Warehouses and assembly plants move goods on trains of carts, along the same routes all day, and cannot find enough drivers. A maker of industrial trucks wants to sell them a driverless tow tractor. A person must also be able to stand on it and drive it, to teach it a route or take it elsewhere. Routes change often, so it must find its way without tape, wires or reflectors in the building.

It shares aisles with people under ISO 3691-4 and must stop short of anyone standing in its path. Floors are smooth concrete, at times dusty, at 5 to 40 °C. It works two shifts on the customers' own 24 V batteries. One person must be able to swap a battery from either side.

The maker expects to build 400 a year. Works cost should stay below €30,000 without the battery, and special tooling below €60,000 in all.

| Need | Target or limit |
|---|---|
| Towed train | 4,536 kg |
| Drawbar pull, peak | 3,336 N |
| Ramps with a full train | 2.5 % |
| Speed on the level | at least 1.6 m/s |
| Outside turning radius | at most 1.6 m |
| Width × length with coupling × height | at most 1,050 × 2,050 × 2,750 mm |
| Mass with battery | at most 1,500 kg |
| Step up to the platform | at most 300 mm |
| Battery | 787 × 330 × 578 mm, 490 kg, from stands 222 mm high |
| Cart tow eyes | 203 mm above the floor, for a 25 mm pin |

**Design reasoning**

**What the train asks of the tyres**

1. **Loads.** I plan on a 1,340 kg tractor, so 5,876 kg roll with a full train. At an assumed rolling resistance of 2 %, the level takes 5,876 × 9.81 × 0.02 = 1.15 kN. A 2.5 % ramp adds 1.44 kN, which makes 2.6 kN. At peak drawbar pull the tractor's own rolling brings the thrust to 3.6 kN. On a tyre of 155 mm radius these are 179, 402 and 558 N m.

**Three wheels, with the battery across the middle**

2. **One front wheel drives and steers; two rear wheels trail.**
   - Four wheels with car steering lose on turning. At this 1,020 mm wheelbase and 40° of lock, the front corner sweeps about 2.1 m.
   - Two driven rear wheels need a second drive unit, in the low space under the platform.
   - With the single wheel turned square, the tractor pivots about the middle of its rear axle and the nose sweeps 1,400 mm.

3. **The battery lies crosswise between two 12 mm bulkheads, 375 mm apart.** Lengthwise it would add 457 mm and break the length limit. It rolls in on four rollers whose tops are at 222 mm. Stops 20 mm high leave it 2.5 mm of play at each bulkhead. A gate closes each side, and a switch senses that it is down.

4. **The battery is the ballast.** With it, an estimated 7.6 kN rests on the drive wheel, still to be weighed. Peak pull takes 3,336 × 203 / 1,020 = 0.66 kN off again, so the tyre needs a friction of 3.6 / 6.9 = 0.52. Clean concrete should give that. More ballast would use up the mass limit.

**A drive unit that turns under a fixed motor**

5. **Traction.** A 4 kW motor gives 17.1 N m. Spur gears of 20 and 90 teeth and bevels of 10 and 45 make 20.25 to 1, so the wheel gets 17.1 × 20.25 × 0.93 = 322 N m continuously. The peak is 710 N m. At 2,240 rpm the tractor runs 1.79 m/s.

6. **The motor stands still, on the steering axis.** On the swivel, its heavy phase leads would twist through 220°. The price is that steering 90° with the motor held rolls the wheel by 90 / 20.25 = 4.4°, which the controller must correct.

7. **Steering.** The tyre stands on the steering axis. Even with all its friction acting at the tyre's edge, turning on the spot takes 0.6 × 7,600 × 0.055 = 250 N m. A 600 W motor through 300 to 1 gives 480 N m at 60°/s. At the 840 N m peak, the pinion pushes on its shaft with 840 / 0.14 / cos 20° = 6.4 kN. The reducer's taper rollers are rated for 7 kN; its maker has yet to confirm that for a load 64 mm below the flange.

8. **The gear housing is sand-cast in ductile iron.** It is an oil-tight shell round two crossing shafts, and a welded box would have long seams to seal. The process asks for a parting plane through both shafts, 1.5° of draft on the pan and a core that reaches out through the openings.

**Finding the way and stopping in time**

9. **Five stereo cameras look out from a head 2.36 m up.** A navigation laser near the floor would see racks that fill and empty. Cameras on the hood would have rider and carts in the way. The height limit caps the mast. Cameras need no tape, wires or reflectors, but keeping to a taught route with them is not shown yet and has to be tested.

10. **A safety scanner looks through a slot round the nose, 150 to 210 mm high.** On dust, at a friction of 0.3, the tyre holds 2.28 kN. The train then needs 5,876 × 1.79² / (2 × 2,280) = 4.1 m. With 10 % for brake wear, 0.1 m for the scanner's error and 0.15 m for the low skirt, this comes to about 4.8 m of a 5 m field. The 32 N m brake gives 32 × 20.25 / 0.155 = 4.2 kN, so on dust the tyre sets the limit. A laser under the roof tilts 12° down, and its scan comes down to a height of 1 m at 5.0 m ahead of the nose.

**Rider and carts at the tail**

11. **The platform sits between the rear wheels.** Wheels of 250 mm run 8 mm under the deck, and the step comes to 272 mm. The floor plate sinks 8 mm on four springs, and switches sense the rider. Posts of 2,067 mm leave 2,007 mm of headroom under the beacon; with 100 mm less it would be 1,907 mm, which is short for a tall rider. The rear wall rises to 1,365 mm, as its stop button sits at half the posts' height.

12. **The hitch is two 20 mm jaws, 50 mm apart, with a 25 mm pin.** A spring plunger locks into a 16 mm neck in the pin. If the upper jaw bore only at its top edge, the neck would see 1,668 × 14 / 402 = 58 MPa. Trebled for the neck's sharp corners, that is 174 MPa. The pin is quenched 42CrMo4, which bears about 500 MPa in alternating bending.

**Covers within the tooling budget**

13. **Hood, console, display and head covers are vacuum-formed ABS.** An injection mould for a hood 900 mm wide could take the whole tooling budget. Forming asks for draft and rounded edges, and holes are cut afterwards.

**Making**
- Chassis, bumper, skirts and brackets: S235 plate, laser-cut, bent or welded where needed, and powder-coated.
- Posts, stalk and ducts: sawn box tube.
- Wheel hubs: cast iron, turned; polyurethane tyres are cast on.
- Gears: turned and hobbed. Spur wheel and driving pinions are case-hardened; the ring gear's teeth are induction-hardened.
- Bought: motors, reducer, bevel pair, bearings, slewing ring, brake, encoders, inverters, scanners, cameras and computer.

**Cables**
- Battery leads run to a plug on the front bulkhead and on to the traction inverter, the positive one through fuse and contactor. Neither pole touches the chassis.
- Head cables run under the battery, through couplers at the foot of the frame and up the right post.

**Assembly and service**
1. Weld the chassis; hang the scanner on three levelling studs.
2. Build the drive unit on the bench and lower it into the deck; eight M12 bolts hold it.
3. Fit rear wheels, rollers, hitch and sprung floor.
4. Fit the power panel and electronics tray to the front bulkhead, then the console's fork.
5. Bolt on the frame; add backrest, cameras and head cover.
6. Fit bumper, skirts, hood and dash, then the console.
7. Roll in the battery and drop in the gates.

Oil goes in through a hole in the drive plate, with the steering at −70°.

**Check against the brief**

| Target | Verdict |
|---|---|
| 4,536 kg train | Met on the level: 179 of 320 N m |
| 3,336 N pull | Torque met: 558 of 710 N m. Grip on clean concrete to be tested; missed on dust, which would take 3.6 / 0.3 = 12 kN on the drive wheel. Will the buyer accept full pull on swept floors only? |
| 2.5 % ramp | 402 N m is above the continuous rating, so ramp length is to be tested. Missed on a dusty ramp: 2.6 kN needed, at most 2.28 kN of grip. Can the buyer keep ramps swept, or shorten the trains that use them? |
| 1.6 m/s | Met with a rider: 1.79 m/s. Driverless it is capped at just 1.6 m/s, which stands only if the stopping tests on dust allow it |
| Turning radius | Met: 1.40 m of 1.6 m |
| Size | Met: 935 × 1,835 × 2,560 mm over bolt heads and jaws, within 1,050 × 2,050 × 2,750 mm |
| Mass | Met by estimate, 1,340 of 1,500 kg; to be weighed |
| Step | Met: 272 of 300 mm |
| Battery | 24 V and sizes met; one-person swap to be tested. Two shifts of steady running take more than one charge: even without losses, 24 × 510 = 12.2 kWh moves a full train at 1.6 m/s, or 1.84 kW, for only 6.7 h. The number of spare batteries has to be worked out from the customer's routes |
| Tow eyes | Met: 203 mm, 25 mm pin |
| Stopping, ISO 3691-4 | To be tested on the level. At full speed on dust about 0.2 m is left for response time, which is too little; 1.6 m/s leaves 1.1 m, so the safety controller caps driverless running at that. Missed down a dusty 2.5 % ramp: only 0.84 kN is left to slow the train, which from 1.6 m/s needs 5,876 × 1.6² / (2 × 840) = 9.0 m. It must run at no more than 1.0 m/s there: 5,876 × 1.0² / (2 × 840) = 3.5 m, or 4.1 m with allowances. How the controller recognises a ramp has to be worked out |
| 5 to 40 °C | To be tested; 700 W in 150 m³/h warms the hood's air by 14 K |
| Cost and tooling | Not costed; at 400 a year, parts, labour and tooling must be priced against €30,000 and €60,000 before release. Formed covers, laser-cut plate and a single drive unit serve them |

Weak spots:
- The gearbox hangs 42 mm above the floor, lower than the bumper's 50 mm. What slips under the bumper, or through its two notches that reach 98 mm above the floor, can strike it, so it needs a guard, which is not in the model yet.
- Edges of the longest plates are bevelled by hand, and that time is not costed.
- The display's bezel is bought with its screen, which may mean a special order; the supplier must be asked for price and least quantity.

The model below has no means yet of recognising a ramp. That holds up its release, since people could be hurt. It must also wait for the buyer's answers about dust, since pull and ramp are missed there.

design.py (build123d, millimetres) builds the pieces and their assembly, and ends with product, the parts list, where each made piece names the folder of its shop programs. Its other words: bodies: what moves as one, the first standing still; joins: how the copies of a body hold; joints: a tree, each at 0 in the pose drawn; after: joints that move first; holds_by: the pair that keeps a setting, or hand, or load; stops: copies that meet at the end of a range; couples: gears, screws, belts and cables; rolls: how it runs on the floor; springs: their two ends; cables: drawn only; order: each copy with the way it comes from, and how far; show: about six seconds of the product at work; comes_out: pulls right out; along: threaded on before the wire is fixed; carries: the load of its use; yearly: how many are made in a year; spec: the ratings, loads, sizes and flows of such a product; drives: what moves each axis; unit: two parts of one bought reducer or screw; tolerances: datums, sizes and fits that matter, by piece. Part 1 of 6:

FILE: design.py
"""Driverless stand-on tow tractor, 24 V, for cart trains of 4,536 kg.

x runs to the vehicle's left, y from the nose to the tail, z up from the floor.
"""
import functools
import math

from build123d import *


ADD, CUT, KEEP = Mode.ADD, Mode.SUBTRACT, Mode.INTERSECT
UP, DOWN, LEFT, RIGHT, FRONT, REAR = (0, 0, 1), (0, 0, -1), (1, 0, 0), (-1, 0, 0), (0, -1, 0), (0, 1, 0)
SIDES = (1, -1)
FLIP = Rot(180, 0, 0)


def sin(a):
    return math.sin(math.radians(a))


def cos(a):
    return math.cos(math.radians(a))


def tan(a):
    return math.tan(math.radians(a))


def level(z):
    """Sketch in x, y; it faces up."""
    return Plane.XY.offset(z)


def side(x):
    """Sketch in y, z; it faces +x."""
    return Plane.YZ.offset(x)


def across(y):
    """Sketch in x, z; it faces the nose."""
    return Plane.XZ.offset(-y)


def tilted(y, z, angle):
    """A plane through (0, y, z) that rises toward the tail."""
    return Plane((0, y, z), x_dir=LEFT, z_dir=(0, -sin(angle), cos(angle)))


def point(frame, *local):
    """Where a point of a plane or frame lies."""
    return tuple(((frame.location if isinstance(frame, Plane) else frame) * Pos(*local)).position)


def both(half):
    """Points on +x, then their mirror images."""
    return [*half, *[(-p[0], *p[1:]) for p in reversed(half) if p[0]]]


def rect(x0, x1, y0, y1, r=0):
    return [(x0, y0, r), (x1, y0, r), (x1, y1, r), (x0, y1, r)]


def pad(w, h, r=0, x=0, y=0):
    return rect(x - w / 2, x + w / 2, y - h / 2, y + h / 2, r)


def grid(w, h, x=0, y=0):
    return [p[:2] for p in pad(w, h, 0, x, y)]


def pair(pitch, x=0, y=0):
    return [(x + pitch / 2, y), (x - pitch / 2, y)]


def polar(r, angles, x=0, y=0):
    return [(x + r * cos(a), y + r * sin(a)) for a in angles]


def bolt_circle(d, count, start=0, x=0, y=0):
    return polar(d / 2, [start + 360 * k / count for k in range(count)], x, y)


def shifted(spots, by):
    return [(x + by[0], y + by[1]) for x, y in spots]


# ---------------------------------------------------------------- standards and fits
PITCH = {3: 0.5, 4: 0.7, 5: 0.8, 6: 1, 8: 1.25, 10: 1.5, 12: 1.75, 16: 2}
CLEAR = {3: 3.4, 4: 4.5, 5: 5.5, 6: 6.6, 8: 9, 10: 11, 12: 13.5, 16: 17.5}
CAP_HEAD = {3: (5.5, 2.5), 4: (7, 3), 5: (8.5, 4), 6: (10, 5), 8: (13, 6), 10: (16, 8), 12: (18, 10)}  # ISO 4762: head, key
BUTTON_HEAD = {4: (7.6, 2.5), 5: (9.5, 3), 6: (10.5, 4), 10: (17.5, 6)}  # ISO 7380: head, key
HEX_HEAD = {6: (10, 4), 8: (13, 5.3), 10: (16, 6.4), 12: (18, 7.5), 16: (24, 10)}  # ISO 4017: flats, height
NUT_H = {8: 6.8}  # ISO 4032
LOCK_NUT = {6: (5.2, 7), 10: (8.4, 11.4)}  # ISO 7040: hexagon, overall
COUNTERBORE = {8: (15, 9), 10: (18, 11)}
LARGE_WASHER = (6.4, 18, 1.6)  # ISO 7093
LOCK_WASHER = {4: (4.4, 7.6, 1.8), 6: (6.5, 10.8, 1.8), 12: (13, 19.5, 2)}  # wedge-locking pairs
SPHERICAL_WASHER = (8.4, 17, 5.5)  # DIN 6319 C on D
SEALING_RING = (12.2, 16, 1.5)  # DIN 7603 A
PRESS, CUP_PRESS, SLIP, LEAD_IN, RIM_GAP = 0.02, 0.04, 0.04, 0.8, 0.2
PANEL_HOLE = 22.3  # IEC 60947-5-1
DOWEL_D, DOWEL_HOLE, DOWEL_POSITION = 6, 6.04, 0.03  # ISO 2338 m6: the pin, the hole that slips over it, and the zone of each hole's axis
EDGE_BREAK = 0.3  # on large plates: routed where they can be screwed down flat, else cut with a hand bevelling tool

# ---------------------------------------------------------------- axes
HALF_WIDTH, LENGTH, CLEARANCE = 460, 1650, 50
STEER_Y, STEER_RANGE = 380, 110
WHEEL_D, WHEEL_W, WHEEL_RIM = 310, 110, 262
REAR_Y, TRACK, REAR_D, REAR_W, REAR_RIM = 1400, 737, 250, 100, 202
AXLE_Z, REAR_Z = WHEEL_D / 2, REAR_D / 2

# ---------------------------------------------------------------- bumper and skirts
NOSE_ANGLE, SKIN, SKIN_BEND = 18, 10, 15
CORNER_Y = HALF_WIDTH * tan(NOSE_ANGLE)
FACET = Plane((0, 0, 0), x_dir=(cos(NOSE_ANGLE), sin(NOSE_ANGLE), 0), z_dir=(sin(NOSE_ANGLE), -cos(NOSE_ANGLE), 0))
FACETS = [(FACET, 1), (FACET.rotated((0, 0, -2 * NOSE_ANGLE)), -1)]
BUMPER_TOP, SEAM = 415, 2
SCAN_SLOT_END, SCAN_SLOT_Z, BUMPER_BAR_END = 320, (150, 210), 280
NOTCH_AT, NOTCH_W, NOTCH_TOP = 238, 245, 98
BUMPER_BOLTS, SKIRT_BOLTS = [(550, 295), (550, 180)], [(1120, 180), (1415, 180)]
NOSE_SCREW, STAY_D = (36, 265), 25
SHELF_T, SHELF_Z, SHELF_END, SHELF_GAP, SHELF_KNEE = 8, 136, 270, 58, (90, 145)
TAIL_CORNER_Y, TAIL_ANGLE = 1490, 30

# ---------------------------------------------------------------- welded chassis
PLATE, BELLY_Z = 12, 60
RAIL_OUT = HALF_WIDTH - SKIN
RAIL_IN = RAIL_OUT - PLATE
RAIL_Y = (470, 1470)
BAY_FRONT, BAY_REAR, SILL_Z = 625, 1000, 215
BAY_MID, BUMPER_END = (BAY_FRONT + BAY_REAR) / 2, BAY_FRONT - 1
WALL_Y, PLATFORM_Y = BAY_FRONT - PLATE, BAY_REAR + PLATE
BULKHEAD_HALF, ARCH_X, ARCH_R = 458, 250, 900
FRONT_CROWN, REAR_CROWN = (1012, 25, 1036), (1018, 45, 1046)  # corner height, corner radius, top
PLATFORM_Z = 270
UNDER_DECK = PLATFORM_Z - PLATE
INNER_OUT = TRACK - RAIL_IN
INNER_IN = INNER_OUT - PLATE
TAIL_T, TAIL_HALF = 20, 352
TAIL_Y = LENGTH - TAIL_T
BAY_FLOOR_T = 10
BULKHEAD_TOOLING, TAIL_TOOLING = pair(500, 0, 170), pair(170, 0, 193)  # the router's screw holes, behind roller comb and hitch plate
DECK_Z, DECK_T, DECK_HALF, DECK_NOSE = 452, 15, 430, 30
DECK_WINDOW = rect(-195, 232, STEER_Y - 197, STEER_Y + 197, 20)
CHEEK_X, CHEEK_NOSE, CHEEK_CHIN, CHEEK_TOE, CHEEK_HEEL = 280, 130, 330, (210, 110), 440
HANGER_Y, HANGER_T, HANGER_W, HANGER_BEND = 141, 8, 160, 10
HANGER_TOP, HANGER_TOE, HANGER_NOTCH = DECK_Z - DECK_T - 20, 55, rect(-44, 44, 0, 96, 8)
# the hanger hangs on three studs, each between two nuts; a sixth of a turn at the rear stud pitches the scan by 0.24 degrees
LEVELLING_STUDS = [*pair(124, 0, 68), (0, 118)]
STAY_POST, STAY_POST_Y, STAY_POST_Z = (40, 30), 58, 245  # it takes the bumper's knocks to the deck, clear of the scanner's hanger
DUCT_X, DUCT = -360, (80, 40, 3, 6)
DUCT_Z = BELLY_Z + BAY_FLOOR_T + DUCT[1] / 2
WAY_D, DECK_WAYS, CHEEK_WAY, RAIL_WAYS = 40, [(-385, 495), (-325, 495)], (175, 385), [(1120, 120), (1595, 175)]
CONDUIT, CONDUIT_X, CONDUIT_Y = (40, 40, 2, 4), -215, (1240, 1430)
COUPLER_Y, COUPLER_D, COUPLER_L, COUPLER_PITCH, COUPLER_TAB_W = 1518, 16, 44, 30, 40  # the frame's cables part here when it comes off

# ---------------------------------------------------------------- battery bay
BATTERY, BATTERY_Z = (787, 330, 578), 222  # twelve traction cells in a steel tray
ROLLER_D, ROLLER_BORE, ROLLER_L, ROLLER_XS = 50, 38, 346, (-330, -110, 110, 330)
ROLLER_Z, ROLLER_BEARING, ROLLER_AXLE_L = BATTERY_Z - ROLLER_D / 2, (20, 42, 12), 372
COMB_Z, BATTERY_STOP_L, BATTERY_STOP_AT, RAMP_L, RAMP_ANGLE, RAMP_T = (130, 212), 160, grid(440, 280, 0, 460), 35, 15, 8
GUIDE, GUIDE_X, GUIDE_Z, GATE_TOP = (20, 20, 4), 405, 244, 320
BATTERY_SWITCHES, SWITCH_PROUD = pair(2 * GUIDE_X, 0, 228), 3  # each sees the edge of a gate that is right down
GATE_T, GATE_W, PANEL_T, PANEL_W, PANEL_Z = 10, 365, 4, 331, (240, 805)
HAND_SLOT = (110, 30, 755)
BOW_D, BOW_W, BOW_REACH, BOW_R, BOW_Z = 10, 140, 55, 20, 720  # the battery stands close behind the slot, so a bow lifts the gate

# ---------------------------------------------------------------- platform and hitch
FLOOR_T, FLOOR_HALF, FLOOR_Y = 5, INNER_IN - 3, (1017, 1455)
MAT, MAT_T, WELL_END = rect(2 - FLOOR_HALF, FLOOR_HALF - 2, *FLOOR_Y, 8), 8, 1460
FLOOR_Z = PLATFORM_Z - MAT_T
PIN_YS, PIN_Z, PIN_D, PIN_L, FLOOR_TRAVEL = (1137, 1335), 226, 12, 10, 8
PIN_HOLE = PIN_D + 0.3
BAR_YS, BAR_W, BAR_Z = (1072, 1400), 60, 202
RIB_YS, RIB_T, RIB_H = (1100, 1372), 8, 25
FLOOR_SWITCH_Z = FLOOR_Z - FLOOR_T - FLOOR_TRAVEL - 3
CONDUIT_Z = BAR_Z - PLATE - CONDUIT[1] / 2
COUPLERS = [(CONDUIT_X, CONDUIT_Z + COUPLER_PITCH / 2 - k * COUPLER_PITCH) for k in range(3)]
FLOOR_DROP = FLOOR_Z - BAR_Z - FLOOR_TRAVEL
SPRING_PITCH, SPRING_OD, SPRING_WIRE, SPRING_COILS, SPRING_FREE = 340, 24, 2.5, 8, 69
SPRINGS = [p for y in BAR_YS for p in pair(SPRING_PITCH, 0, y)]
SPRING_L = FLOOR_Z - FLOOR_T - BAR_Z
GUIDE_PIN = (16, 75)
TREAD, TREAD_T, TREAD_AT = pad(72, 430, 6), 2, (410, 1235)
HITCH_Z, JAW_GAP, HITCH_T, DRAWBAR_PULL = 203, 50, 20, 3336
HITCH_PLATE, HITCH_BOLTS = pad(200, 140, 10, 0, 197), grid(144, 76, 0, 193)
JAW_W, JAW_REACH, HITCH_PIN_D, HITCH_PIN_L = 80, 125, 25, 125
HITCH_PIN_AT = (0, LENGTH + HITCH_T + JAW_REACH, HITCH_Z + JAW_GAP / 2 + HITCH_T)
PLUNGER_D, PLUNGER_STROKE, PLUNGER_L, PLUNGER_PITCH = 6, 6, 26.5, 1.5  # it springs into the pin's groove
LOCK_GROOVE_D, LOCK_GROOVE = 16, [(s * (PLUNGER_D + 2) - HITCH_T) / 2 for s in (-1, 1)]
LANYARD_Z, LANYARD_HOLE = 32, 5
STRAP_AT, STRAP_W, STRAP_T, STRAP_BEND, STRAP_TRAIL = (-200, 100), 28, 4, 30, 100  # its end trails on the floor

# ---------------------------------------------------------------- rear wheels
REAR_BEARING = (35, 72, 17)
WHEEL_GAP = RAIL_IN - TRACK / 2 - REAR_W / 2
# the axle's head clamps bearings and spacers to the inner rail alone, and floats in the side rail, which may stand 2 off its place either way
AXLE_PLAY, AXLE_HEAD, AXLE_THREAD, REAR_HUB_BORE = 0.3, 45, 24, 64
AXLE_HOLE = REAR_BEARING[0] + AXLE_PLAY
SPACER, SPACER_BELLY = (AXLE_HOLE, AXLE_HEAD), (REAR_HUB_BORE - 1.5, 30)  # the belly keeps the inner spacer in line for the axle
KEEPER_T, KEEPER_W = 10, 55
KEEPER_AT = INNER_IN - TRACK / 2
REAR_AXLE_Z = (KEEPER_AT + 2, RAIL_OUT - TRACK / 2 - 2.5)

# ---------------------------------------------------------------- traction gearbox
SPUR_M, INPUT_TEETH, SPUR_TEETH = 2, 20, 90
BEVEL_M, BEVEL_TEETH, CROWN_TEETH, BEVEL_FACE, BEVEL_SHIFT = 4, 10, 45, 26, 0.4
BACKLASH = 0.12
OFFSET = SPUR_M * (INPUT_TEETH + SPUR_TEETH) / 2
PAN_R, PAN_WALL, PAN_Z, PAN_FLOOR, LID_Z, LID_T, CAST_DRAFT = 115, 18, 316, 333, 370, 25, 1.5
LID_TOP = LID_Z + LID_T
COLUMN_D, COLUMN_BORE, COLUMN_THROAT, GATE_STUB = 92, 68, 54, (20, 16)
BOWL_R, BOWL_BORE, BOWL_CORE, NECK_X, BOWL_X = 113, 192, 184, 16, 158  # the core leaves 5 round the crown wheel
BOWL_MOUTH, MOUTH_DEPTH, SPIGOT_L = 188, 22, 9
NECK_CORE, COLUMN_CORE = 62, 48  # both bearing seats are cored through, so that they freeze with the walls
# taper roller bearings to ISO 355: bore, outside, width, the cup's width and its small bore, the cone's width,
# the largest shoulder on the cone's small end, and the room that the cage needs past the cup's face
WHEEL_BEARING, WHEEL_BEARING_X, WHEEL_SEAL, NECK_THROAT = (45, 75, 20, 15.5, 63.2, 20, 52, 4), 30, (55, 80, 10), 68
COVER_BEARING, COVER_BEARING_X, COVER_T, COVER_END, COVER_BOSS = (35, 62, 18, 14, 50.5, 18, 41, 4), 156, 12, 202, (50, 44)
LOWER_BEARING, LOWER_BEARING_Z = (30, 62, 17.25, 14, 50, 16, 37, 2), 256
UPPER_BEARING, UPPER_BEARING_Z, CUP_ANGLE = (20, 47, 15.25, 12, 37.3, 14, 27, 2), 367, 14
BEVEL_HEAD = LOWER_BEARING[4] - 1  # the pinion's tips are topped to pass the fitted cup
INPUT_SEAL, INPUT_THROAT, SEALING_CAP, CAP_PRESS = (50, 65, 8), 58, (68, 8), 0.25
WHEEL_SEAL_X = NECK_X + 1
SEAT_TOP = LOWER_BEARING_Z + 22
CROWN_X, CROWN_BORE = 82, 38
SPUR_Z, SPUR_W = 340, 24
SPLINES, SPUR_BORE, SPLINE_D, SPLINE_W = 6, 21, 25, 5  # ISO 14
SHIM = 0.5  # nominal; on each shaft one shim sets the bevel mesh and one the bearings' preload
PRELOAD_SHIM = (35.1, 45, SHIM)  # DIN 988
INPUT_Z, INPUT_L, INPUT_HUB, INPUT_RECESS, MOTOR_SHAFT = 338, 46, 32, (27, 12), 19
KEYS = {10: (3, 3, 1.8, 16), 19: (6, 6, 3.5, 32), 38: (10, 8, 5, 63)}  # DIN 6885 by shaft: width, height, depth in the shaft, length
O_RING, O_GROOVE = (184, 2.5), (3, 3.4)
SHAFT_NUT, TAB_D, TAB_T, TAB_W, TAB_R = (20, 32, 6), 36, 1, 4, 8.5  # DIN 981 KM4, M20 x 1, on a tab washer MB4
FLANGE_D, FLANGE_X, WEB_T, PILOT_D = 130, (-2, 13), 16, 60
WHEEL_BOLTS = bolt_circle(100, 5)
COVER_SCREWS = bolt_circle(207, 8, 22.5)
RIM_R = PAN_R - PAN_WALL / 2 - 1
LID_SCREWS = polar(RIM_R, (-72, -24, 24, 72), OFFSET) + polar(RIM_R, (108, 156, 204, 252)) + polar(RIM_R, (90, 270), OFFSET / 2)
LID_DOWELS = [(10, RIM_R), (OFFSET - 30, -RIM_R)]
PLUG_PITCH, DRAIN_AT, BREATHER_AT = 1.5, (78, 0), (198, 24)  # M12 x 1.5
LEVEL_AT, LEVEL_FACE_Y, LEVEL_FACE_H, LEVEL_CUTTER = (100, 351), 2 - PAN_R, 32, 20  # about 2.2 litres of oil go in at the breather until they reach this plug; the spur wheel then dips 6
LEVEL_FACE = pair(24, LEVEL_AT[0], LEVEL_FACE_Y - LEVEL_CUTTER / 2)
GREASE_AT, GREASE_WAY, NIPPLE_L, GREASE_RING_T = (OFFSET, 18), 9, 6, 0.3  # the upper bearing lies over the oil and runs in grease

# ---------------------------------------------------------------- steering
STEER_M, RING_TEETH, PINION_TEETH, REDUCER_RATIO = 2.5, 112, 17, 45.56
STEER_CENTRES = STEER_M * (RING_TEETH + PINION_TEETH) / 2
RING_T, RING_BORE, PINION_W = 25, 120, 36  # both have hardened flanks and run in open-gear grease
SLEW_BORE, SLEW_RACE, SLEW_D, SLEW_W, SLEW_STEP = 140, 200, 260, 30, 4
SLEW_Z = LID_TOP + RING_T
SLEW_INNER_SCREWS, SLEW_OUTER_SCREWS, RING_DOWELS = bolt_circle(166, 8, 22.5), bolt_circle(238, 8, 22.5), bolt_circle(166, 2, 90)
DRIVE_PLATE, DRIVE_PLATE_T = rect(-242, 278, -225, 222, 15), 20
DRIVE_TOP = DECK_Z + DRIVE_PLATE_T
SLEW_PILOT = SLEW_Z + SLEW_STEP + SLEW_W - DECK_Z
DRIVE_BOLTS = [(x, y) for x in (-219, 255) for y in (-195, -105, 105, 195)]
RING_THREAD, RING_DOWEL_DEPTH = 15, 15
STOP_R, STOP_D, STOP_L, STOP_DEPTH = 205, 16, 55, 20
STOP_POSTS = polar(STOP_R, (STEER_RANGE + 6, -STEER_RANGE - 6))  # the pins meet 1.5 degrees past the controller's limit
ZERO_SWITCH_Z = LID_TOP - STOP_DEPTH + STOP_L + 2
MOTOR_D, MOTOR_H, MOTOR_FLANGE, MOTOR_PILOT, MOTOR_SCREWS = 190, 265, (226, 14), 100, bolt_circle(208, 4, 45)
MOTOR_STUD_X, PHASE_ZS = 132, (600, 640, 680)
MOTOR_NOSE_D, MOTOR_NOSE_Z = 80, LID_TOP + 7  # the motor's own bearing carries the input pinion
FILL_ANGLE, FILL_HOLE = -70, 32  # steered so far, the breather stands under a hole in the drive plate
FILL_AT = point(Rot(0, 0, FILL_ANGLE), *BREATHER_AT)[:2]
BRAKE_D, BRAKE_H, BRAKE_SCREWS = 160, 58, bolt_circle(142, 3, 30)
ENCODER_D, ENCODER_H, ENCODER_SCREWS = 58, 32, bolt_circle(74, 2, 90)
REDUCER_ANGLE, REDUCER_D, REDUCER_H, REDUCER_PILOT, REDUCER_SCREWS = 180, 90, 115, 60, grid(50, 110)
REDUCER_NOSE_D, REDUCER_SHAFT = 58, 30
OUTPUT_SPLINE_W, PINION_SPLINE_W = SPLINE_W - 0.06, SPLINE_W + 0.05  # ISO 14 sliding fit, d10 in H11; the ground bore centres the pinion
STEER_MOTOR_D, STEER_MOTOR_H, STEER_MOTOR_SCREWS = 100, 150, grid(82, 82)
STEER_BOX_Y, STEER_GLANDS = 66, (124, 112, 100, 88)  # three phases and the encoder
STEER_SOCKET_H = STEER_MOTOR_H + 12  # the encoder's second output
SENSOR_ANGLE, SENSOR_PILOT, SENSOR_SHAFT, SENSOR_SCREWS = 315, 50, 10, grid(52, 52)
SENSOR_GEAR_Z, SENSOR_GEAR_W, SENSOR_HUB = 405, 14, (30, 20)
SENSOR_SHOULDER, SENSOR_THREAD, SENSOR_WASHER = 14, 10, (4.3, 15, 1.5)  # the gear is keyed, and an end screw clamps it to the shaft's shoulder

# ---------------------------------------------------------------- hood and dash
HOOD_WALL, HOOD_EDGE, HOOD_NOSE, HOOD_HALF, HOOD_DRAFT = 3.5, 18, 3, 450, 1.2
HOOD_END = WALL_Y - SEAM
HOOD_SLOPE, DASH_Y, DASH_Z, DASH_SLOPE = 20.5, 482, 1000, 2
DASH = tilted(DASH_Y, DASH_Z, DASH_SLOPE)
RIDGE, RIDGE_HALF, RIDGE_NOSE, RIDGE_RISE, RIDGE_FLANK = tilted(0, 818, 24), 266, 66, 33, 25
COVER_HALF, COVER_NOSE, COVER_END_AT, TOP_COVER_T = 233, 96, 534, 3
WINDOW_HALF, WINDOW_Y, CUTOUT_HALF, CUTOUT_Y, TRIM_R = 190, 200, 370, 489, 10
TOP_COVER_SCREWS, BOSS = grid(424, 280, 0, 350), (20, 12)
CLEAT, CLEAT_AT = (100, 15, 40), 240
DASH_T, DASH_HALF, DASH_STEP, DASH_SPAN = 3, 450, (256, 284), (10, 130)
DASH_SCREWS, DASH_BRACKET_X, DASH_BRACKET_W, BRACKET_T = grid(800, 60, 0, 65), 400, 50, 6
DASH_ROW, DASH_TIP, DASH_BEARER = [(0, y) for x, y in DASH_SCREWS if x > 0], 20, 20  # a bracket under each end and a square bearer under the middle
STOP_BUTTONS, STOP_COLLAR, KEY_AT = pair(670, 0, 60), (60, 20), (-130, 62)
RADIO, RADIO_AT, RADIO_SCREWS = (120, 50, 30), (78, 98), pair(90)
PLUG, PLUG_X, PLUG_Z, POLE_PITCH, PLUG_LAP = (70, 108, 33), -330, 972, 35, 52  # 350 A two-pole housing
PLUG_SCREWS, LEAD_ENTRY = [(0, -9), (0, -44)], (15, 10)  # the screws pass through the wall between the poles
BATTERY_POLES, POLE_H = [(PLUG_X + s * POLE_PITCH / 2, -s * 60) for s in SIDES], 18

# ---------------------------------------------------------------- stalk, console, handle and display
LEAN = 14
CONSOLE = tilted(315, 1383, -LEAN)
STALK, STALK_AT, STALK_L = (50, 150, 5, 10), 175, 300
STALK_GRIP, STALK_PITCH = (STALK_AT, -250), (84, 50)
STALK_BOLTS = grid(*STALK_PITCH, *STALK_GRIP)
SLEEVE_D, SLEEVE_L, STALK_SHIM_T = 18, 45, 1  # the sleeves lie sunk for their welds, and the shims are picked to fill the fork
FORK_GAP = STALK[0] + 2 * STALK_SHIM_T
STALK_CABLES, CABLE_GRIP_T = [(7, 8, 6), (-7, -8, 6), (0, 24, 5), (0, -24, 5)], 10  # place and diameter
FORK_T, FORK_HALF, FORK_TOP, FORK_Y, FORK_Z = 10, 64, -200, (344, 474), (900, 995)
FORK_BACK, FORK_SCREWS = rect(-90, 90, 888, FRONT_CROWN[2], 8), grid(136, 76, 0, 947)
WEB_Y, WEB_TOP = 358, 1060
CONSOLE_T, CONSOLE_HALF, CONSOLE_CORNER, CONSOLE_END, CONSOLE_H, CONSOLE_R = 8, 288, 135, 425, 80, 45
CONSOLE_BREAK, CONSOLE_TAIL_H = 290, 42
SHELL_WALL, SHELL_EDGE, SHELL_DRAFT = 3, 9, 3.5
CONSOLE_RIM_GAP, HEAD_RIM_GAP = 1, 2  # the formed shells seat on their pillars, and their rims stay clear of the plates
CONSOLE_PILLARS, PILLAR_D, CONSOLE_WAY = pair(380, 0, 200), 16, (60, 250)
TAIL, TAIL_W, TAIL_L, PIVOT_AT = tilted(445, 0, LEAN), 130, 157, 62
PIVOT = TAIL.location * Pos(0, PIVOT_AT, CONSOLE_T)
HANDLE = CONSOLE.location * PIVOT
HANDLE_RANGE, HANDLE_SHAFT, HANDLE_STOP_R, HANDLE_STOP_D, HANDLE_STOP_DEPTH = 90, 25, 30, 10, 20
CONSOLE_RIB_T, CONSOLE_RIB_Y, CONSOLE_RIB_H = 10, 190, (50, 22)
BUSH = (30, 12, 36, 2)  # outside, length, flange, flange height
HUB_D, HUB_H, HUB_SEAT, HUB_RECESS, HUB_SCREWS, HALL_SCREWS = 70, 46, 34, 40, bolt_circle(54, 4, 45), pair(55)
WASHER, WASHER_Z = (25, 35, 2), HUB_SEAT + BUSH[3]  # DIN 988 S
WAVE_SPRING, WAVE_T, WAVE_TURNS, SPRING_BITE = (26, 34, 4.6), 0.6, 3, 0.2  # as fitted, where its 330 N give 1.3 N m of friction
CIRCLIP, MAGNET_POCKET, SPINDLE_TOP = (23.9, 31, 1.2), (6.1, 3), HUB_H - 3  # DIN 471 for a 25 shaft
YOKE_W, YOKE_H, YOKE_AT = 48, 32, -50
BAR_AT = (130, -76)  # the yoke is cranked down, so that the grips pass under the console with over 50 of room for a gloved hand
HANDLEBAR, GRIP_D, GRIP_L, THROTTLE_D, THROTTLE_W = (22, 2, 340), 34, 115, 42, 24
DISPLAY_TILT, DISPLAY_AT = 42, (44, 165)
DISPLAY_BACK = tilted(*DISPLAY_AT, -DISPLAY_TILT)
DISPLAY = HANDLE * DISPLAY_BACK.location
DISPLAY_W, DISPLAY_H, DISPLAY_CORNER, TUB_H, TUB_DRAFT, BEZEL_H = 300, 262, 32, 56, 6, 32
TUB_RIM, TUB_RIM_W, TUB_RIM_FLANK, BEZEL_SCREWS = 12, 28, 20, pair(200, 0, TUB_H + 14)
VESA, DISPLAY_WAYS = grid(75, 75), pair(164, 0, 10)  # VESA 75
SCREEN, RIDER_STOP, RIDER_STOP_WELL, RIDER_STOP_WAY = pad(212, 160, 3, 0, -22), (0, 92), 44, (75, 80)  # the rider's stop button is under the screen
BEZEL_TOP, BEZEL_T = TUB_H + 0.5 + BEZEL_H, 3
STAND_T, STAND_W, STAND_FOOT, STAND_SCREWS = 6, 110, (-32, 92), grid(90, 84, 0, 22)

# ---------------------------------------------------------------- frame, backrest and sensor head
POST, POST_X, POST_Y = (50, 100, 4, 8), 330, 1570
POST_Z, POST_BACK = PLATFORM_Z + PLATE, POST_Y + POST[1] / 2
FOOT, FOOT_BOLTS, FOOT_WAY = rect(-95, 35, -100, 60, 8), [(5, -78), (-70, -78), (-70, -20), (-70, 38)], 34
HEAD_Z, ROOF_T = 2355, 6
POST_TOP = HEAD_Z - ROOF_T
CROSSHEAD = (40, 120, 4, 8)
CROSSHEAD_Y = POST_BACK - POST[3] - CROSSHEAD[0] / 2  # it stands behind the backrest's face
GUSSET_T, GUSSET_H, GUSSET_REACH, GUSSET_ANGLE, GUSSET_X = 6, 650, 160, 30, 316
REAR_WALL_T, REAR_WALL_HALF, REAR_WALL_TOP = 5, 335, 1365
STATION, STATION_NECK, STATION_FLOOR, STATION_SCREWS = (68, 68, 53), 6, 3.5, [(24, 24), (-24, -24)]  # the stop button at the hitch end
STATION_AT, STATION_WAY_X, STATION_WAY_D = (-300, (POST_Z + POST_TOP) / 2), -322, 12  # its lead goes through the wall into the right post
BACKREST, BACKREST_Z, BACKREST_SCREWS, BACKING_T = (410, 230, 64), 1150, grid(280, 120), 8
HEAD_HALF, HEAD_FRONT, HEAD_SIDE, HEAD_REAR_HALF, HEAD_REAR = 360, 1420, 1530, 240, 1770
HEAD_H, HEAD_BAND, HEAD_LEAN = 200, 55, 12
SNOUT_HALF, SNOUT_Y, SNOUT_H = 152, 1138, (152, 186)
HEAD_PLAN = both([(HEAD_HALF, HEAD_FRONT), (HEAD_HALF, HEAD_SIDE), (HEAD_REAR_HALF, HEAD_REAR)])
SNOUT_PLAN = both([(SNOUT_HALF, SNOUT_Y), (SNOUT_HALF + 20, HEAD_SIDE)])
FLANK_ANGLE = 90 + math.degrees(math.atan2(HEAD_HALF - HEAD_REAR_HALF, HEAD_REAR - HEAD_SIDE))
FLANK_MID = ((HEAD_HALF + HEAD_REAR_HALF) / 2, (HEAD_SIDE + HEAD_REAR) / 2)
CAMERA_X, CAMERA_H, BASELINE, CAMERA_ROLL, CAMERA_SETBACK, LENS_HOLE = 248, 128, 92, 45, 42, 19
CAMERA_STATIONS = [
    *[(Pos(s * CAMERA_X, HEAD_FRONT), s * CAMERA_ROLL) for s in SIDES],
    *[(Pos(s * FLANK_MID[0], FLANK_MID[1]) * Rot(0, 0, s * FLANK_ANGLE), s * CAMERA_ROLL) for s in SIDES],
    (Pos(0, HEAD_REAR) * Rot(0, 0, 180), CAMERA_ROLL),
]


def head_face(h):
    """The leaning face of the head at a height, measured from its rim."""
    return tilted(HEAD_BAND * tan(SHELL_DRAFT) + (h - HEAD_BAND) * tan(HEAD_LEAN), h, 90 - HEAD_LEAN)


CAMERA_SEAT = head_face(CAMERA_H).offset(-CAMERA_SETBACK)
CAMERAS = [station * CAMERA_SEAT.location * Rot(0, 0, roll) for station, roll in CAMERA_STATIONS]
CAMERA, CAMERA_PITCH = (122, 30, 30), 60
SOUNDER = Pos(0, SNOUT_Y) * head_face(84).location
LIGHT, LIGHT_Y, LIGHT_H = (40, 120, 8), 1486, 124
LIGHTS = [Pos(s * HEAD_HALF, LIGHT_Y) * Rot(0, 0, s * 90) * head_face(LIGHT_H).location for s in SIDES]
LIGHT_SCREWS, LIGHT_WAY = [(0, 45), (0, -45)], 11
BAND, BAND_SCREWS = tilted(HEAD_FRONT, 0, 90 - SHELL_DRAFT), pair(660, 0, 20)
HEAD_LUG, HEAD_LUG_TOP = (20, 10), 10
CARRIER_T, CARRIER_INSET = 10, 36
MOUNT_T, MOUNT_W, MOUNT_HEEL, MOUNT_SCREWS = 3, 80, 96, pair(50, 0, 84)
HEAD_PILLARS, CARRIER_DOWELS = both([(70, 1490), (120, 1680)]), pair(320, 0, 1650)
HEAD_WAY, BEACON_AT = (-POST_X, 1545), (138, 1480)
BEACON_SCREWS, BEACON_FOOT = pair(76), 5
# the laser's case stands in the snout, and only its optics hang under the roof, 2,040 over the mat
LASER_AT, LASER_WINDOW = (1240, 41), pad(66, 70, 10, 0, 1249)
LASER_KNEE, LASER_FOOT, LASER_W, LASER_T = 1200, 40, 76, 4
LASER_DIP = 12  # the scan cuts what is 1 m high 5.0 m ahead of the nose
LASER_FACE = tilted(*LASER_AT, LASER_DIP)
LASER_SEAT = LASER_FACE.location * Rot(0, 180, 0)
LASER_SCREWS, LASER_MOUNT_SCREWS = pair(44), pair(50, 0, LASER_KNEE - 28)
CAMERA_BOARD, CAMERA_BOARD_Y, CAMERA_BOARD_HOLES = (140, 100), 1580, grid(130, 90)
CAMERA_PLUGS = [(44, -43), (-44, -43), (44, 43), (-44, 43), (0, 43)]
TRUNK_PLUG, LASER_PLUG, BEACON_PLUG, NETWORK_PLUG, SOUNDER_PLUG = (-60, 0), (0, -43), (63, -22), (63, 0), (63, 22)
LIGHT_PLUGS = pair(44, 0, 43)
NETWORK, NETWORK_AT, NETWORK_SCREWS, NETWORK_FOOT = (66, 104, 30), (135, 1575), [(0, 59), (0, -59)], 3
NETWORK_PORTS = [(x, y) for y in (-35, -15, 5, 25) for x in (-16, 16)]

# ---------------------------------------------------------------- electrics under the hood
POWER_PANEL, POWER_T, POWER_SCREWS = rect(110, 430, 500, 920, 8), 10, grid(290, 390, 270, 710)
POWER = across(WALL_Y - POWER_T)
CASE_H, STUD_H, STUD_D, BASE_T = 55, 72, 16, 8
INVERTER, INVERTER_AT, INVERTER_SCREWS = (155, 212), (215, 640), grid(136, 194)
INVERTER_PLUS, INVERTER_MINUS, PHASE_X, INVERTER_SOCKET = (0, 68), (-50, 68), 45, (-35, -45)
SERVO, SERVO_AT, SERVO_SCREWS = (100, 160), (365, 630), grid(84, 144)
CONTACTOR_AT, CONTACTOR_SCREWS = (330, 835), pair(78)
FUSE_AT, FUSE_SCREWS = (190, 860), pair(116)
SERVO_PHASES = [(x, 5) for x in (28, 0, -28)]
BRANCH_AT, CONTROL_FUSE_AT, BRANCH_SCREWS, BRANCH_STUDS = (405, 832), (225, 794), [(0, 35), (0, -35)], [(0, 15), (0, -15)]
RELAY_AT, RELAY_SCREWS, RELAY_STUDS = (365, 748), pair(78), pair(30)
LEAD_D, BRANCH_D, TRUNK_D = 13, 7, 7
TRUNK_LANES, LASER_LEADS = pair(10), [(4, 5), (-4, 4)]
POST_LANES, CONDUIT_LANES, CONSOLE_LANES = [*TRUNK_LANES, (0, 8)], [(5, 3), (-5, -3), (11, -6)], shifted([*pair(8, 0, -3), *pair(6, 0, 5)[::-1]], CONSOLE_WAY)
FAN, SMALL_FAN, GUARD_T = (120, 38, 105), (80, 25, 71.5), 1  # frame, depth, screw pitch
HOOD_FAN_AT, TRAY_FAN_AT, MOTOR_FAN_AT = (-200, 950), (65, 68), (-180, 116)
FAN_BRACKET_T, FAN_BRACKET_W, FAN_FOOT, FAN_FOOT_SCREWS = 4, 136, 40, pair(80, 0, MOTOR_FAN_AT[0] - 28)
CLAMP, CLAMP_PITCH, CLAMP_AT = (30, 53, 26), 29, (-20, 830)  # DIN 3015-3
TRAY_X, TRAY_Z, TRAY_W, TRAY_H, TRAY_D, TRAY_T, TRAY_LIP, DAMPER_H = -275, 670, 310, 320, 130, 2, 24, 20
TRAY = across(WALL_Y - DAMPER_H).location * Pos(TRAY_X, TRAY_Z)
LIP_Y, TRAY_CORNER = (TRAY_H + TRAY_LIP) / 2 + 1, 3 * TRAY_T
# the lower left fastenings stand aside, so that a driver passes the steering reducer
DAMPERS, LIP_SCREWS = [(-135, -140), (30, -140), *pair(270, 0, 140)], [(-135, -LIP_Y), (30, -LIP_Y), *pair(270, 0, LIP_Y)]
TRAY_WAYS, TRAY_WAY_H = (-50, 55, 108, *[x - TRAY_X for x, _ in DECK_WAYS]), 98  # three above, two below
GROMMET, SMALL_GROMMET, LEAD_GROMMET = (34, WAY_D, 46), (20, 25, 28), (5, 14, 16)  # bore, neck, lip
COMPUTER, COMPUTER_AT = (160, 110, 60), (-55, 65)
SAFETY, SAFETY_AT = (100, 110, 70), (82, 65)
CONVERTER, CONVERTER_AT = (80, 100, 45), (85, -75)
UNIT_SCREWS = grid(50, 80)
BOARD, BOARD_AT, BOARD_HOLES, BOARD_T, STANDOFF_H = (140, 100), (-55, -75), grid(130, 90), 1.6, 8
SUPPLY_PLUG, COMPUTER_PLUG, SAFETY_PLUG, HEAD_PLUG, HORN_PLUG = (62, -20), (-38, 42), (40, 42), (-46, -42), (-24, -42)
FAN_PLUGS = [(2, 42), (-63, -22), (63, 26)]
SCANNER, SCANNER_Z, SCANNER_SCREWS = (102, 105, 152), 62, grid(74, 50, 0, 45)
HORN_AT = (-340, 270)


# ================================================================ features
def outline(plane, corners):
    """A polygon; a third number rounds that corner."""
    if sum(a[0] * b[1] - b[0] * a[1] for a, b in zip(corners, corners[1:] + corners[:1])) < 0:
        corners = corners[::-1]
    with BuildSketch(plane) as sketch:
        Polygon(*[p[:2] for p in corners], align=None)
        for x, y, *radius in corners:
            if any(radius):
                fillet(sketch.vertices().sort_by_distance((x, y, 0))[0], radius[0])
    return sketch.sketch


def discs(plane, spots, d):
    with BuildSketch(plane) as sketch:
        with Locations(*spots):
            Circle(d / 2)
    return sketch.sketch


def oblong(plane, a, b, width):
    run = Vector(*b) - Vector(*a)
    with BuildSketch(plane) as sketch:
        with Locations(Vector(*a) + run / 2):
            SlotCenterToCenter(run.length, width, rotation=math.degrees(math.atan2(run.Y, run.X)))
    return sketch.sketch


def hexagon(flats):
    return bolt_circle(flats / cos(30), 6)


def slab(plane, corners, height, mode=ADD, taper=0):
    extrude(outline(plane, corners), height, taper=taper, mode=mode)


def rods(plane, spots, d, height, mode=ADD):
    extrude(discs(plane, spots, d), height, mode=mode)


def rod(d, z0, z1, mode=ADD):
    rods(level(z0), [(0, 0)], d, z1 - z0, mode)


def holes(plane, spots, d, depth):
    """Holes that go in from the plane, against its normal."""
    rods(plane, spots, d, -depth, CUT)


def tapped(plane, spots, size, depth):
    """Blind threads, drilled three pitches deeper."""
    holes(plane, spots, size, depth)
    holes(plane, spots, round(size - PITCH[size], 1), depth + 3 * PITCH[size])


def counterbored(plane, spots, size, depth):
    holes(plane, spots, CLEAR[size], depth)
    holes(plane, spots, *COUNTERBORE[size])


def fan_screws(fan):
    return grid(fan[2], fan[2])


def fan_seat(plane, fan, screw, depth):
    holes(plane, [(0, 0)], fan[0] - 6, depth)
    holes(plane, fan_screws(fan), screw, depth)


def chamfered(profile):
    """A turned profile of (radius, z); a third number chamfers that corner."""
    out = []
    for before, (r, z, *size), after in zip(profile[-1:] + profile[:-1], profile, profile[1:] + profile[:1]):
        here = Vector(r, z)
        out += [tuple(here + (Vector(*p[:2]) - here).normalized() * size[0])[:2] for p in (before, after)] if size else [(r, z)]
    return out


def spun(profile, mode=ADD):
    revolve(outline(Plane.XZ, chamfered(profile)), Axis.Z, mode=mode)


def sleeve(bore, d, length, edge=0.3):
    return [(bore / 2, 0, edge), (d / 2, 0, edge), (d / 2, length, edge), (bore / 2, length, edge)]


def pin(d, z0, z1, edge=LEAD_IN):
    return [(0, z0), (d / 2, z0, edge), (d / 2, z1, edge), (0, z1)]


def beside(before, here, after, gap):
    """The corner that lies a gap to the left of a corner of a path, and whether the path turns left there."""
    u, v = ((Vector(*q[:2]) - Vector(*p[:2])).normalized() for p, q in ((before, here), (here, after)))
    mitre = (u + v) * (gap / (1 + u.dot(v)))
    return (here[0] - mitre.Y, here[1] + mitre.X), u.cross(v).Z > 0


def inset(corners, gap, r=0):
    return [(*beside(*three, gap)[0], r) for three in zip(corners[-1:] + corners[:-1], corners, corners[1:] + corners[:1])]


def strip(path, t, r):
    """The section of a bent sheet: the metal lies left of the path, with inside radius r."""
    ends = [tuple(2 * a - b for a, b in zip(path[i], path[j])) for i, j in ((0, 1), (-1, -2))]
    long = [ends[0], *path, ends[1]]
    near, far = [], []
    for k, here in enumerate(path):
        other, left = beside(*long[k:k + 3], t)
        radii = (0, 0) if k in (0, len(path) - 1) else (r + t, r) if left else (r, r + t)
        near.append((*here, radii[0]))
        far.append((*other, radii[1]))
    return near + far[::-1]


def break_edges(part, t, size):
    """Chamfers the cut edges on both faces of a plate."""
    if size:
        normals = {}
        for face in part.faces():
            for edge in face.edges():
                normals.setdefault(edge, []).append(face.normal_at(edge @ 0.5))
        chamfer([edge for edge, n in normals.items() if n[0].dot(n[-1]) < 0.5 and abs(edge.length - t) > 0.01], size)


def box_tube(section, length):
    w, h, wall, r = section
    slab(level(0), pad(w, h, r), length)
    slab(level(0), pad(w - 2 * wall, h - 2 * wall, r - wall), length, CUT)


def tooth_angle(module, teeth, radius, shift=0, backlash=BACKLASH):
    """Half the angle that a 20 degree involute tooth fills at a radius."""
    pitch = module * teeth / 2
    pressure = math.acos(min(pitch * cos(20) / radius, 1))
    thickness = module * (math.pi / 2 + 2 * shift * tan(20)) - backlash
    return math.degrees(thickness / (2 * pitch) + tan(20) - math.radians(20) - math.tan(pressure) + pressure)


def tip_radius(module, teeth):
    return module * (teeth / 2 + 1)


def tooth_gaps(module, teeth):
    """The gaps of a spur gear that has a tooth on +x."""
    root, top = module * (teeth / 2 - 1.25), tip_radius(module, teeth) + 0.4
    start = max(root, module * teeth / 2 * cos(20))
    radii = [start + (top - start) * f for f in (0, 0.2, 0.45, 0.7, 1)]
    flanks = [[polar(r, [s * (180 / teeth - tooth_angle(module, teeth, r))])[0] for r in [root, *radii]] for s in SIDES]
    with BuildSketch() as gap:
        with BuildLine():
            for flank in flanks:
                Spline(*flank[1:])
                if start > root:
                    Line(*flank[:2])
            Line(flanks[0][0], flanks[1][0])
            Line(flanks[0][-1], flanks[1][-1])
        make_face()
    with BuildSketch() as gaps:
        with PolarLocations(0, teeth, 180 / teeth):
            add(gap.sketch)
    return gaps.sketch


def on_cone(teeth, mate, height, toe=False):
    """(radius, z) from the apex of a bevel gear, at a height over the pitch cone, on the heel or the toe."""
    cone, length = math.degrees(math.atan2(teeth, mate)), BEVEL_M * math.hypot(teeth, mate) / 2
    f = 1 - toe * BEVEL_FACE / length
    return f * (length * sin(cone) + height * cos(cone)), f * (length * cos(cone) - height * sin(cone))


def bevel_gaps(teeth, mate, shift):
    """The gaps of a straight bevel gear that has a tooth on +x."""
    virtual = teeth * math.hypot(teeth, mate) / mate
    pitch = BEVEL_M * virtual / 2
    radii = [pitch + BEVEL_M * (shift + h) for h in (-1.25, -0.6, 0, 0.55, 1.2)]
    flank = [polar(r, [180 / virtual - tooth_angle(BEVEL_M, virtual, r, shift)])[0] for r in radii]
    heel = [Vector(r, s * y, z) for s in SIDES for x, y in flank[::s] for r, z in [on_cone(teeth, mate, x - pitch)]]
    r, z = on_cone(teeth, mate, BEVEL_M * (shift + 1.6))
    heel.insert(len(flank), Vector(r, 0, z))
    with BuildPart() as gap:
        loft([Face(Wire.make_polygon([p * f for p in heel])) for f in (0.68, 1.04)], ruled=True)
    return [Rot(0, 0, 360 * (k + 0.5) / teeth) * gap.part for k in range(teeth)]


def keyseat(shaft, z, s=1):
    """The seat of a key on +x or -x of a shaft, centred at z."""
    w, h, depth, length = KEYS[shaft]
    extrude(oblong(side(s * (shaft / 2 - depth)), (0, z - (length - w) / 2), (0, z + (length - w) / 2), w), s * h, mode=CUT)


def keyway_section(shaft):
    w, h, depth, _ = KEYS[shaft]
    return rect(0, shaft / 2 - depth + h + 0.3, -w / 2, w / 2, 0.5)


def keyway(shaft, z0, z1, s=1):
    slab(level(z0), [(s * x, y, r) for x, y, r in keyway_section(shaft)], z1 - z0, CUT)


def spline_section(width=SPLINE_W):
    """The star that the splines' flanks make."""
    tip = SPLINE_D / 2 + 0.3
    arm = [(tip, -width / 2, 0.5), (tip, width / 2, 0.5), (width / 2 / tan(180 / SPLINES), width / 2, 0)]
    return [(*point(Rot(0, 0, 360 * k / SPLINES), x, y)[:2], r) for k in range(SPLINES) for x, y, r in arm]


def flutes(z0, z1, width=SPLINE_W - SLIP):
    """Cuts a shaft's splines."""
    with BuildSketch(level(z0)) as gaps:
        Circle(SPLINE_D)
        Circle((SPUR_BORE - PRESS) / 2, mode=CUT)
        add(outline(Plane.XY, spline_section(width)), mode=CUT)
    extrude(gaps.sketch, z1 - z0, mode=CUT)


def make_turned(profile):
    with BuildPart() as part:
        spun(profile)
    return part.part


def make_plate(corners, t, *drilled, edge=0):
    """A flat plate; each further argument is (spots, diameter)."""
    with BuildPart() as part:
        slab(level(0), corners, t)
        break_edges(part, t, edge)
        for spots, d in drilled:
            holes(level(t), spots, d, t)
    return part.part


def make_tube(section, length):
    with BuildPart() as part:
        box_tube(section, length)
    return part.part

# ================================================================ bumper and skirts
def bumper(bar, edge):
    # the bar under the scanner slot is bent by itself, butt-welded on and ground flush
    path = [(-HALF_WIDTH, BUMPER_END), (-HALF_WIDTH, CORNER_Y), (0, 0), (HALF_WIDTH, CORNER_Y), (HALF_WIDTH, BUMPER_END)]
    with BuildPart() as part:
        slab(level(CLEARANCE), strip(path, SKIN, SKIN_BEND), BUMPER_TOP - CLEARANCE)
        slab(side(-HALF_WIDTH), rect(-SCAN_SLOT_END, SCAN_SLOT_END, *SCAN_SLOT_Z, 20), 2 * HALF_WIDTH, CUT)
        for facet, s in FACETS:
            slab(facet, pad(NOTCH_W, 2 * NOTCH_TOP, 10, s * NOTCH_AT), -SKIN, CUT)
        break_edges(part, SKIN, edge)
        holes(side(HALF_WIDTH), BUMPER_BOLTS, CLEAR[12], 2 * HALF_WIDTH)
        holes(FACET, [NOSE_SCREW], CLEAR[10], SKIN)
        slab(level(0), rect(-2 * HALF_WIDTH, 2 * HALF_WIDTH, 0, BUMPER_BAR_END), sum(SCAN_SLOT_Z) / 2, bar)
    return part.part


def make_bumper(edge=EDGE_BREAK):
    return bumper(CUT, edge)


def make_bumper_bar(edge=EDGE_BREAK):
    return bumper(KEEP, edge)


def make_bumper_shelf():
    """It backs the low bar beside the scanner, and leads a knock into the drive cheek's toe."""
    x, y = SHELF_KNEE
    front = [(edge, edge * tan(NOSE_ANGLE) + SKIN / cos(NOSE_ANGLE), r) for edge, r in ((SHELF_GAP, 0), (RAIL_OUT, SKIN_BEND + 5))]
    return make_plate([*front, (RAIL_OUT, SHELF_END), (x + SHELF_END - y, SHELF_END, 10), (x, y, 20)], SHELF_T)


def make_left_skirt(edge=EDGE_BREAK):
    start, end = BUMPER_END + SEAM, LENGTH - SEAM
    path = [(HALF_WIDTH, start), (HALF_WIDTH, TAIL_CORNER_Y), (HALF_WIDTH - (end - TAIL_CORNER_Y) * tan(TAIL_ANGLE), end)]
    with BuildPart() as part:
        slab(level(CLEARANCE), strip(path, SKIN, SKIN_BEND), PLATFORM_Z - CLEARANCE)
        slab(side(RAIL_OUT), rect(0, PLATFORM_Y + SEAM, SILL_Z - SEAM, BUMPER_TOP, 5), SKIN, CUT)
        break_edges(part, SKIN, edge)
        holes(side(HALF_WIDTH), SKIRT_BOLTS, CLEAR[12], SKIN)
    return part.part


def make_right_skirt(edge=EDGE_BREAK):
    with BuildPart() as part:
        add(make_left_skirt(edge))
        mirror(about=Plane.YZ, mode=Mode.REPLACE)
    return part.part


# ================================================================ welded chassis
def make_side_rail(edge=EDGE_BREAK):
    front, rear = RAIL_Y
    corners = [(front, BELLY_Z, 10), (rear, BELLY_Z, 10), (rear, UNDER_DECK), (PLATFORM_Y, UNDER_DECK), (PLATFORM_Y, SILL_Z),
               (BAY_FRONT, SILL_Z, 6), (BAY_FRONT, BUMPER_TOP + 1), (WALL_Y, BUMPER_TOP + 1), (front, BUMPER_TOP - 80, 10)]
    return make_plate(corners, PLATE, (BUMPER_BOLTS + SKIRT_BOLTS, 12), ([(REAR_Y, REAR_Z)], AXLE_HEAD + AXLE_PLAY), edge=edge)


def bulkhead(shoulder, crown):
    corner, radius, top = crown
    half = [(RAIL_IN, BELLY_Z), (RAIL_IN, shoulder), (BULKHEAD_HALF, shoulder), (BULKHEAD_HALF, corner, radius), (ARCH_X, top, ARCH_R)]
    slab(level(0), both(half), PLATE)
    slab(level(0), pad(DUCT[0] - 12, DUCT[1] - 12, 8, DUCT_X, DUCT_Z), PLATE, CUT)


def make_front_bulkhead():
    with BuildPart() as part:
        bulkhead(BUMPER_TOP + 1, FRONT_CROWN)
        holes(level(PLATE), FORK_SCREWS, 10, PLATE)
        holes(level(PLATE), POWER_SCREWS + [CLAMP_AT], 8, PLATE)
        holes(level(PLATE), shifted(DAMPERS, (TRAY_X, TRAY_Z)) + shifted(PLUG_SCREWS, (PLUG_X, PLUG_Z)), 6, PLATE)
        holes(level(PLATE), BATTERY_SWITCHES, 12, PLATE)  # M12 x 1
        fan_seat(Plane(Pos(*HOOD_FAN_AT, PLATE)), FAN, 4, PLATE)
    return part.part


def make_rear_bulkhead(edge=EDGE_BREAK):
    with BuildPart() as part:
        bulkhead(SILL_Z, REAR_CROWN)
        break_edges(part, PLATE, edge)
        holes(level(PLATE), BULKHEAD_TOOLING, CLEAR[6], PLATE)
    return part.part


def make_bay_floor(edge=EDGE_BREAK):
    with BuildPart() as part:
        slab(level(0), pad(2 * RAIL_IN, BAY_REAR - BAY_FRONT), BAY_FLOOR_T)
        holes(level(BAY_FLOOR_T), pair(440), 30, BAY_FLOOR_T)  # two drains
        break_edges(part, BAY_FLOOR_T, edge)
    return part.part


def make_drive_cheek(edge=EDGE_BREAK):
    top = DECK_Z - DECK_T
    corners = [(WALL_Y, BELLY_Z), (WALL_Y, top), (CHEEK_NOSE, top), (CHEEK_NOSE, CHEEK_CHIN, 20), *[(SHELF_END + 1, z, 20) for z in CHEEK_TOE],
               (CHEEK_HEEL, BELLY_Z, 20)]
    return make_plate(corners, PLATE, ([CHEEK_WAY], WAY_D), edge=edge)


def make_drive_deck():
    with BuildPart() as part:
        slab(level(0), both([(0, DECK_NOSE, 20), (DECK_HALF, DECK_NOSE + DECK_HALF * tan(NOSE_ANGLE), 20), (DECK_HALF, WALL_Y)]), DECK_T)
        slab(level(0), DECK_WINDOW, DECK_T, CUT)
        holes(level(DECK_T), shifted(DRIVE_BOLTS, (0, STEER_Y)), 12, DECK_T)
        holes(level(DECK_T), DECK_WAYS, WAY_D, DECK_T)
        holes(level(DECK_T), [HORN_AT], 8, DECK_T)
        holes(level(DECK_T), LEVELLING_STUDS, CLEAR[8], DECK_T)
    return part.part


def make_scanner_hanger(edge=EDGE_BREAK):
    under = HANGER_TOP - HANGER_T
    with BuildPart() as part:
        slab(side(-HANGER_W / 2), strip([(HANGER_TOE, under), (HANGER_Y, under), (HANGER_Y, BELLY_Z)], HANGER_T, HANGER_BEND), HANGER_W)
        fillet(part.edges().filter_by(Axis.Y).group_by(Axis.Z)[0], 10)
        slab(level(under), HANGER_NOTCH, HANGER_T, CUT)
        break_edges(part, HANGER_T, edge)
        holes(level(HANGER_TOP), LEVELLING_STUDS, 8, HANGER_T)
        holes(across(HANGER_Y), shifted(SCANNER_SCREWS, (0, SCANNER_Z)), CLEAR[5], HANGER_T)
    return part.part


def make_stay_post():
    return make_plate(pad(*STAY_POST), DECK_Z - DECK_T - STAY_POST_Z)


STAY = FACET.location * Pos(*NOSE_SCREW, -SKIN)
STAY_L = (STAY_POST_Y - STAY.position.Y) / cos(NOSE_ANGLE)


def make_nose_stay():
    with BuildPart() as part:
        rod(STAY_D, -STAY_L - STAY_D, 0)
        split(bisect_by=Plane((0, 0, -STAY_L), z_dir=(-sin(NOSE_ANGLE), 0, cos(NOSE_ANGLE))))
        tapped(level(0), [(0, 0)], 10, 20)
    return part.part


def make_roller_comb():
    slot = ROLLER_BEARING[0] + 0.4
    seat = ROLLER_Z + (slot - ROLLER_BEARING[0] + SLIP) / 2
    with BuildPart() as part:
        slab(level(0), rect(-RAIL_IN + 15, RAIL_IN - 15, *COMB_Z), PLATE)
        for x in ROLLER_XS:
            extrude(oblong(level(0), (x, seat), (x, BUMPER_TOP), slot), PLATE, mode=CUT)
    return part.part


def make_gate_guide():
    w, h, wall = GUIDE
    with BuildPart() as part:
        slab(level(0), rect(-w / 2, w / 2, 0, h), GATE_TOP - GUIDE_Z)
        slab(level(0), rect(wall - w / 2, w / 2 - wall, wall, h), GATE_TOP - GUIDE_Z, CUT)
    return part.part


def ramped(length):
    """A rubbing strip for the battery, with a lead-in at each end."""
    return both([(length / 2, 0), (length / 2, GUIDE[1] - RAMP_L * tan(RAMP_ANGLE)), (length / 2 - RAMP_L, GUIDE[1])])


def make_battery_stop():
    return make_plate(ramped(BATTERY_STOP_L), PLATE)


def make_battery_ramp():
    w, h, wall = GUIDE
    with BuildPart() as part:
        slab(level(0), ramped(w + 2 * RAMP_L), RAMP_T)
        slab(level(0), rect(wall - w / 2, w / 2 - wall, wall, h), RAMP_T, CUT)
    return part.part


def make_cable_duct():
    return make_tube(DUCT, BAY_REAR - BAY_FRONT)


def make_conduit():
    return make_tube(CONDUIT, CONDUIT_Y[1] - CONDUIT_Y[0])


def make_conduit_bush():
    w, h, wall, r = CONDUIT
    with BuildPart() as part:
        slab(level(0), pad(w - 1, h - 1, r), 3)
        slab(level(0), pad(w - 2 * wall, h - 2 * wall, r - wall), -12)
        rod(w - 4 * wall, -12, 3, CUT)
    return part.part


def make_coupler_tab():
    corners = rect(CONDUIT_X - COUPLER_TAB_W / 2, CONDUIT_X + COUPLER_TAB_W / 2, COUPLERS[-1][1] - COUPLER_TAB_W / 2, UNDER_DECK)
    return make_plate(corners, BRACKET_T, (COUPLERS, COUPLER_D + 0.5))


def make_trunk_coupler():
    with BuildPart() as part:
        spun(pin(COUPLER_D, -COUPLER_L / 2, COUPLER_L / 2))
        slab(level(0), hexagon(20), 4)
    return part.part


def make_coupler_nut():
    return make_plate(hexagon(20), 3, ([(0, 0)], COUPLER_D))


def make_inner_rail(edge=EDGE_BREAK):
    return make_plate(rect(PLATFORM_Y, TAIL_Y, BELLY_Z, UNDER_DECK), PLATE, ([(REAR_Y, REAR_Z)], AXLE_HOLE), (RAIL_WAYS, WAY_D),
                      ([(y, PIN_Z) for y in PIN_YS], 10), edge=edge)


def make_tail_plate():
    return make_plate(rect(-TAIL_HALF, TAIL_HALF, BELLY_Z, PLATFORM_Z, 3), TAIL_T, (HITCH_BOLTS, 16), ([STRAP_AT], 8), (TAIL_TOOLING, CLEAR[6]))


def make_rear_deck(edge=EDGE_BREAK):
    flank, corner = RAIL_OUT - 1, TAIL_CORNER_Y - 4
    half = [(INNER_IN, WELL_END, 6), (INNER_IN, PLATFORM_Y), (flank, PLATFORM_Y), (flank, corner, 20), (flank - (TAIL_Y - corner) * tan(TAIL_ANGLE), TAIL_Y)]
    return make_plate(both(half), PLATE, (both(shifted(FOOT_BOLTS, (POST_X, POST_Y))), 12), (pair(2 * POST_X, 0, POST_Y), FOOT_WAY), edge=edge)


def make_spring_bar(edge=EDGE_BREAK):
    return make_plate(pad(2 * INNER_IN, BAR_W), PLATE, (pair(SPRING_PITCH), GUIDE_PIN[0] + 2), ([(0, 0)], 12), edge=edge)  # M12 x 1


def make_dash_bracket():
    under = DASH.offset(-HOOD_WALL)
    tip = point(under, 0, DASH_TIP)[1:]
    knee = (WALL_Y, tip[1] + (WALL_Y - tip[0]) * tan(DASH_SLOPE))
    with BuildPart() as part:
        slab(side(-DASH_BRACKET_W / 2), strip([(WALL_Y, knee[1] - 55), knee, tip], BRACKET_T, 8), DASH_BRACKET_W)
        holes(under, DASH_ROW, 6, BRACKET_T)
    return part.part


# ================================================================ battery bay
ROLLER_SEAT = (ROLLER_BEARING[1] - PRESS) / 2
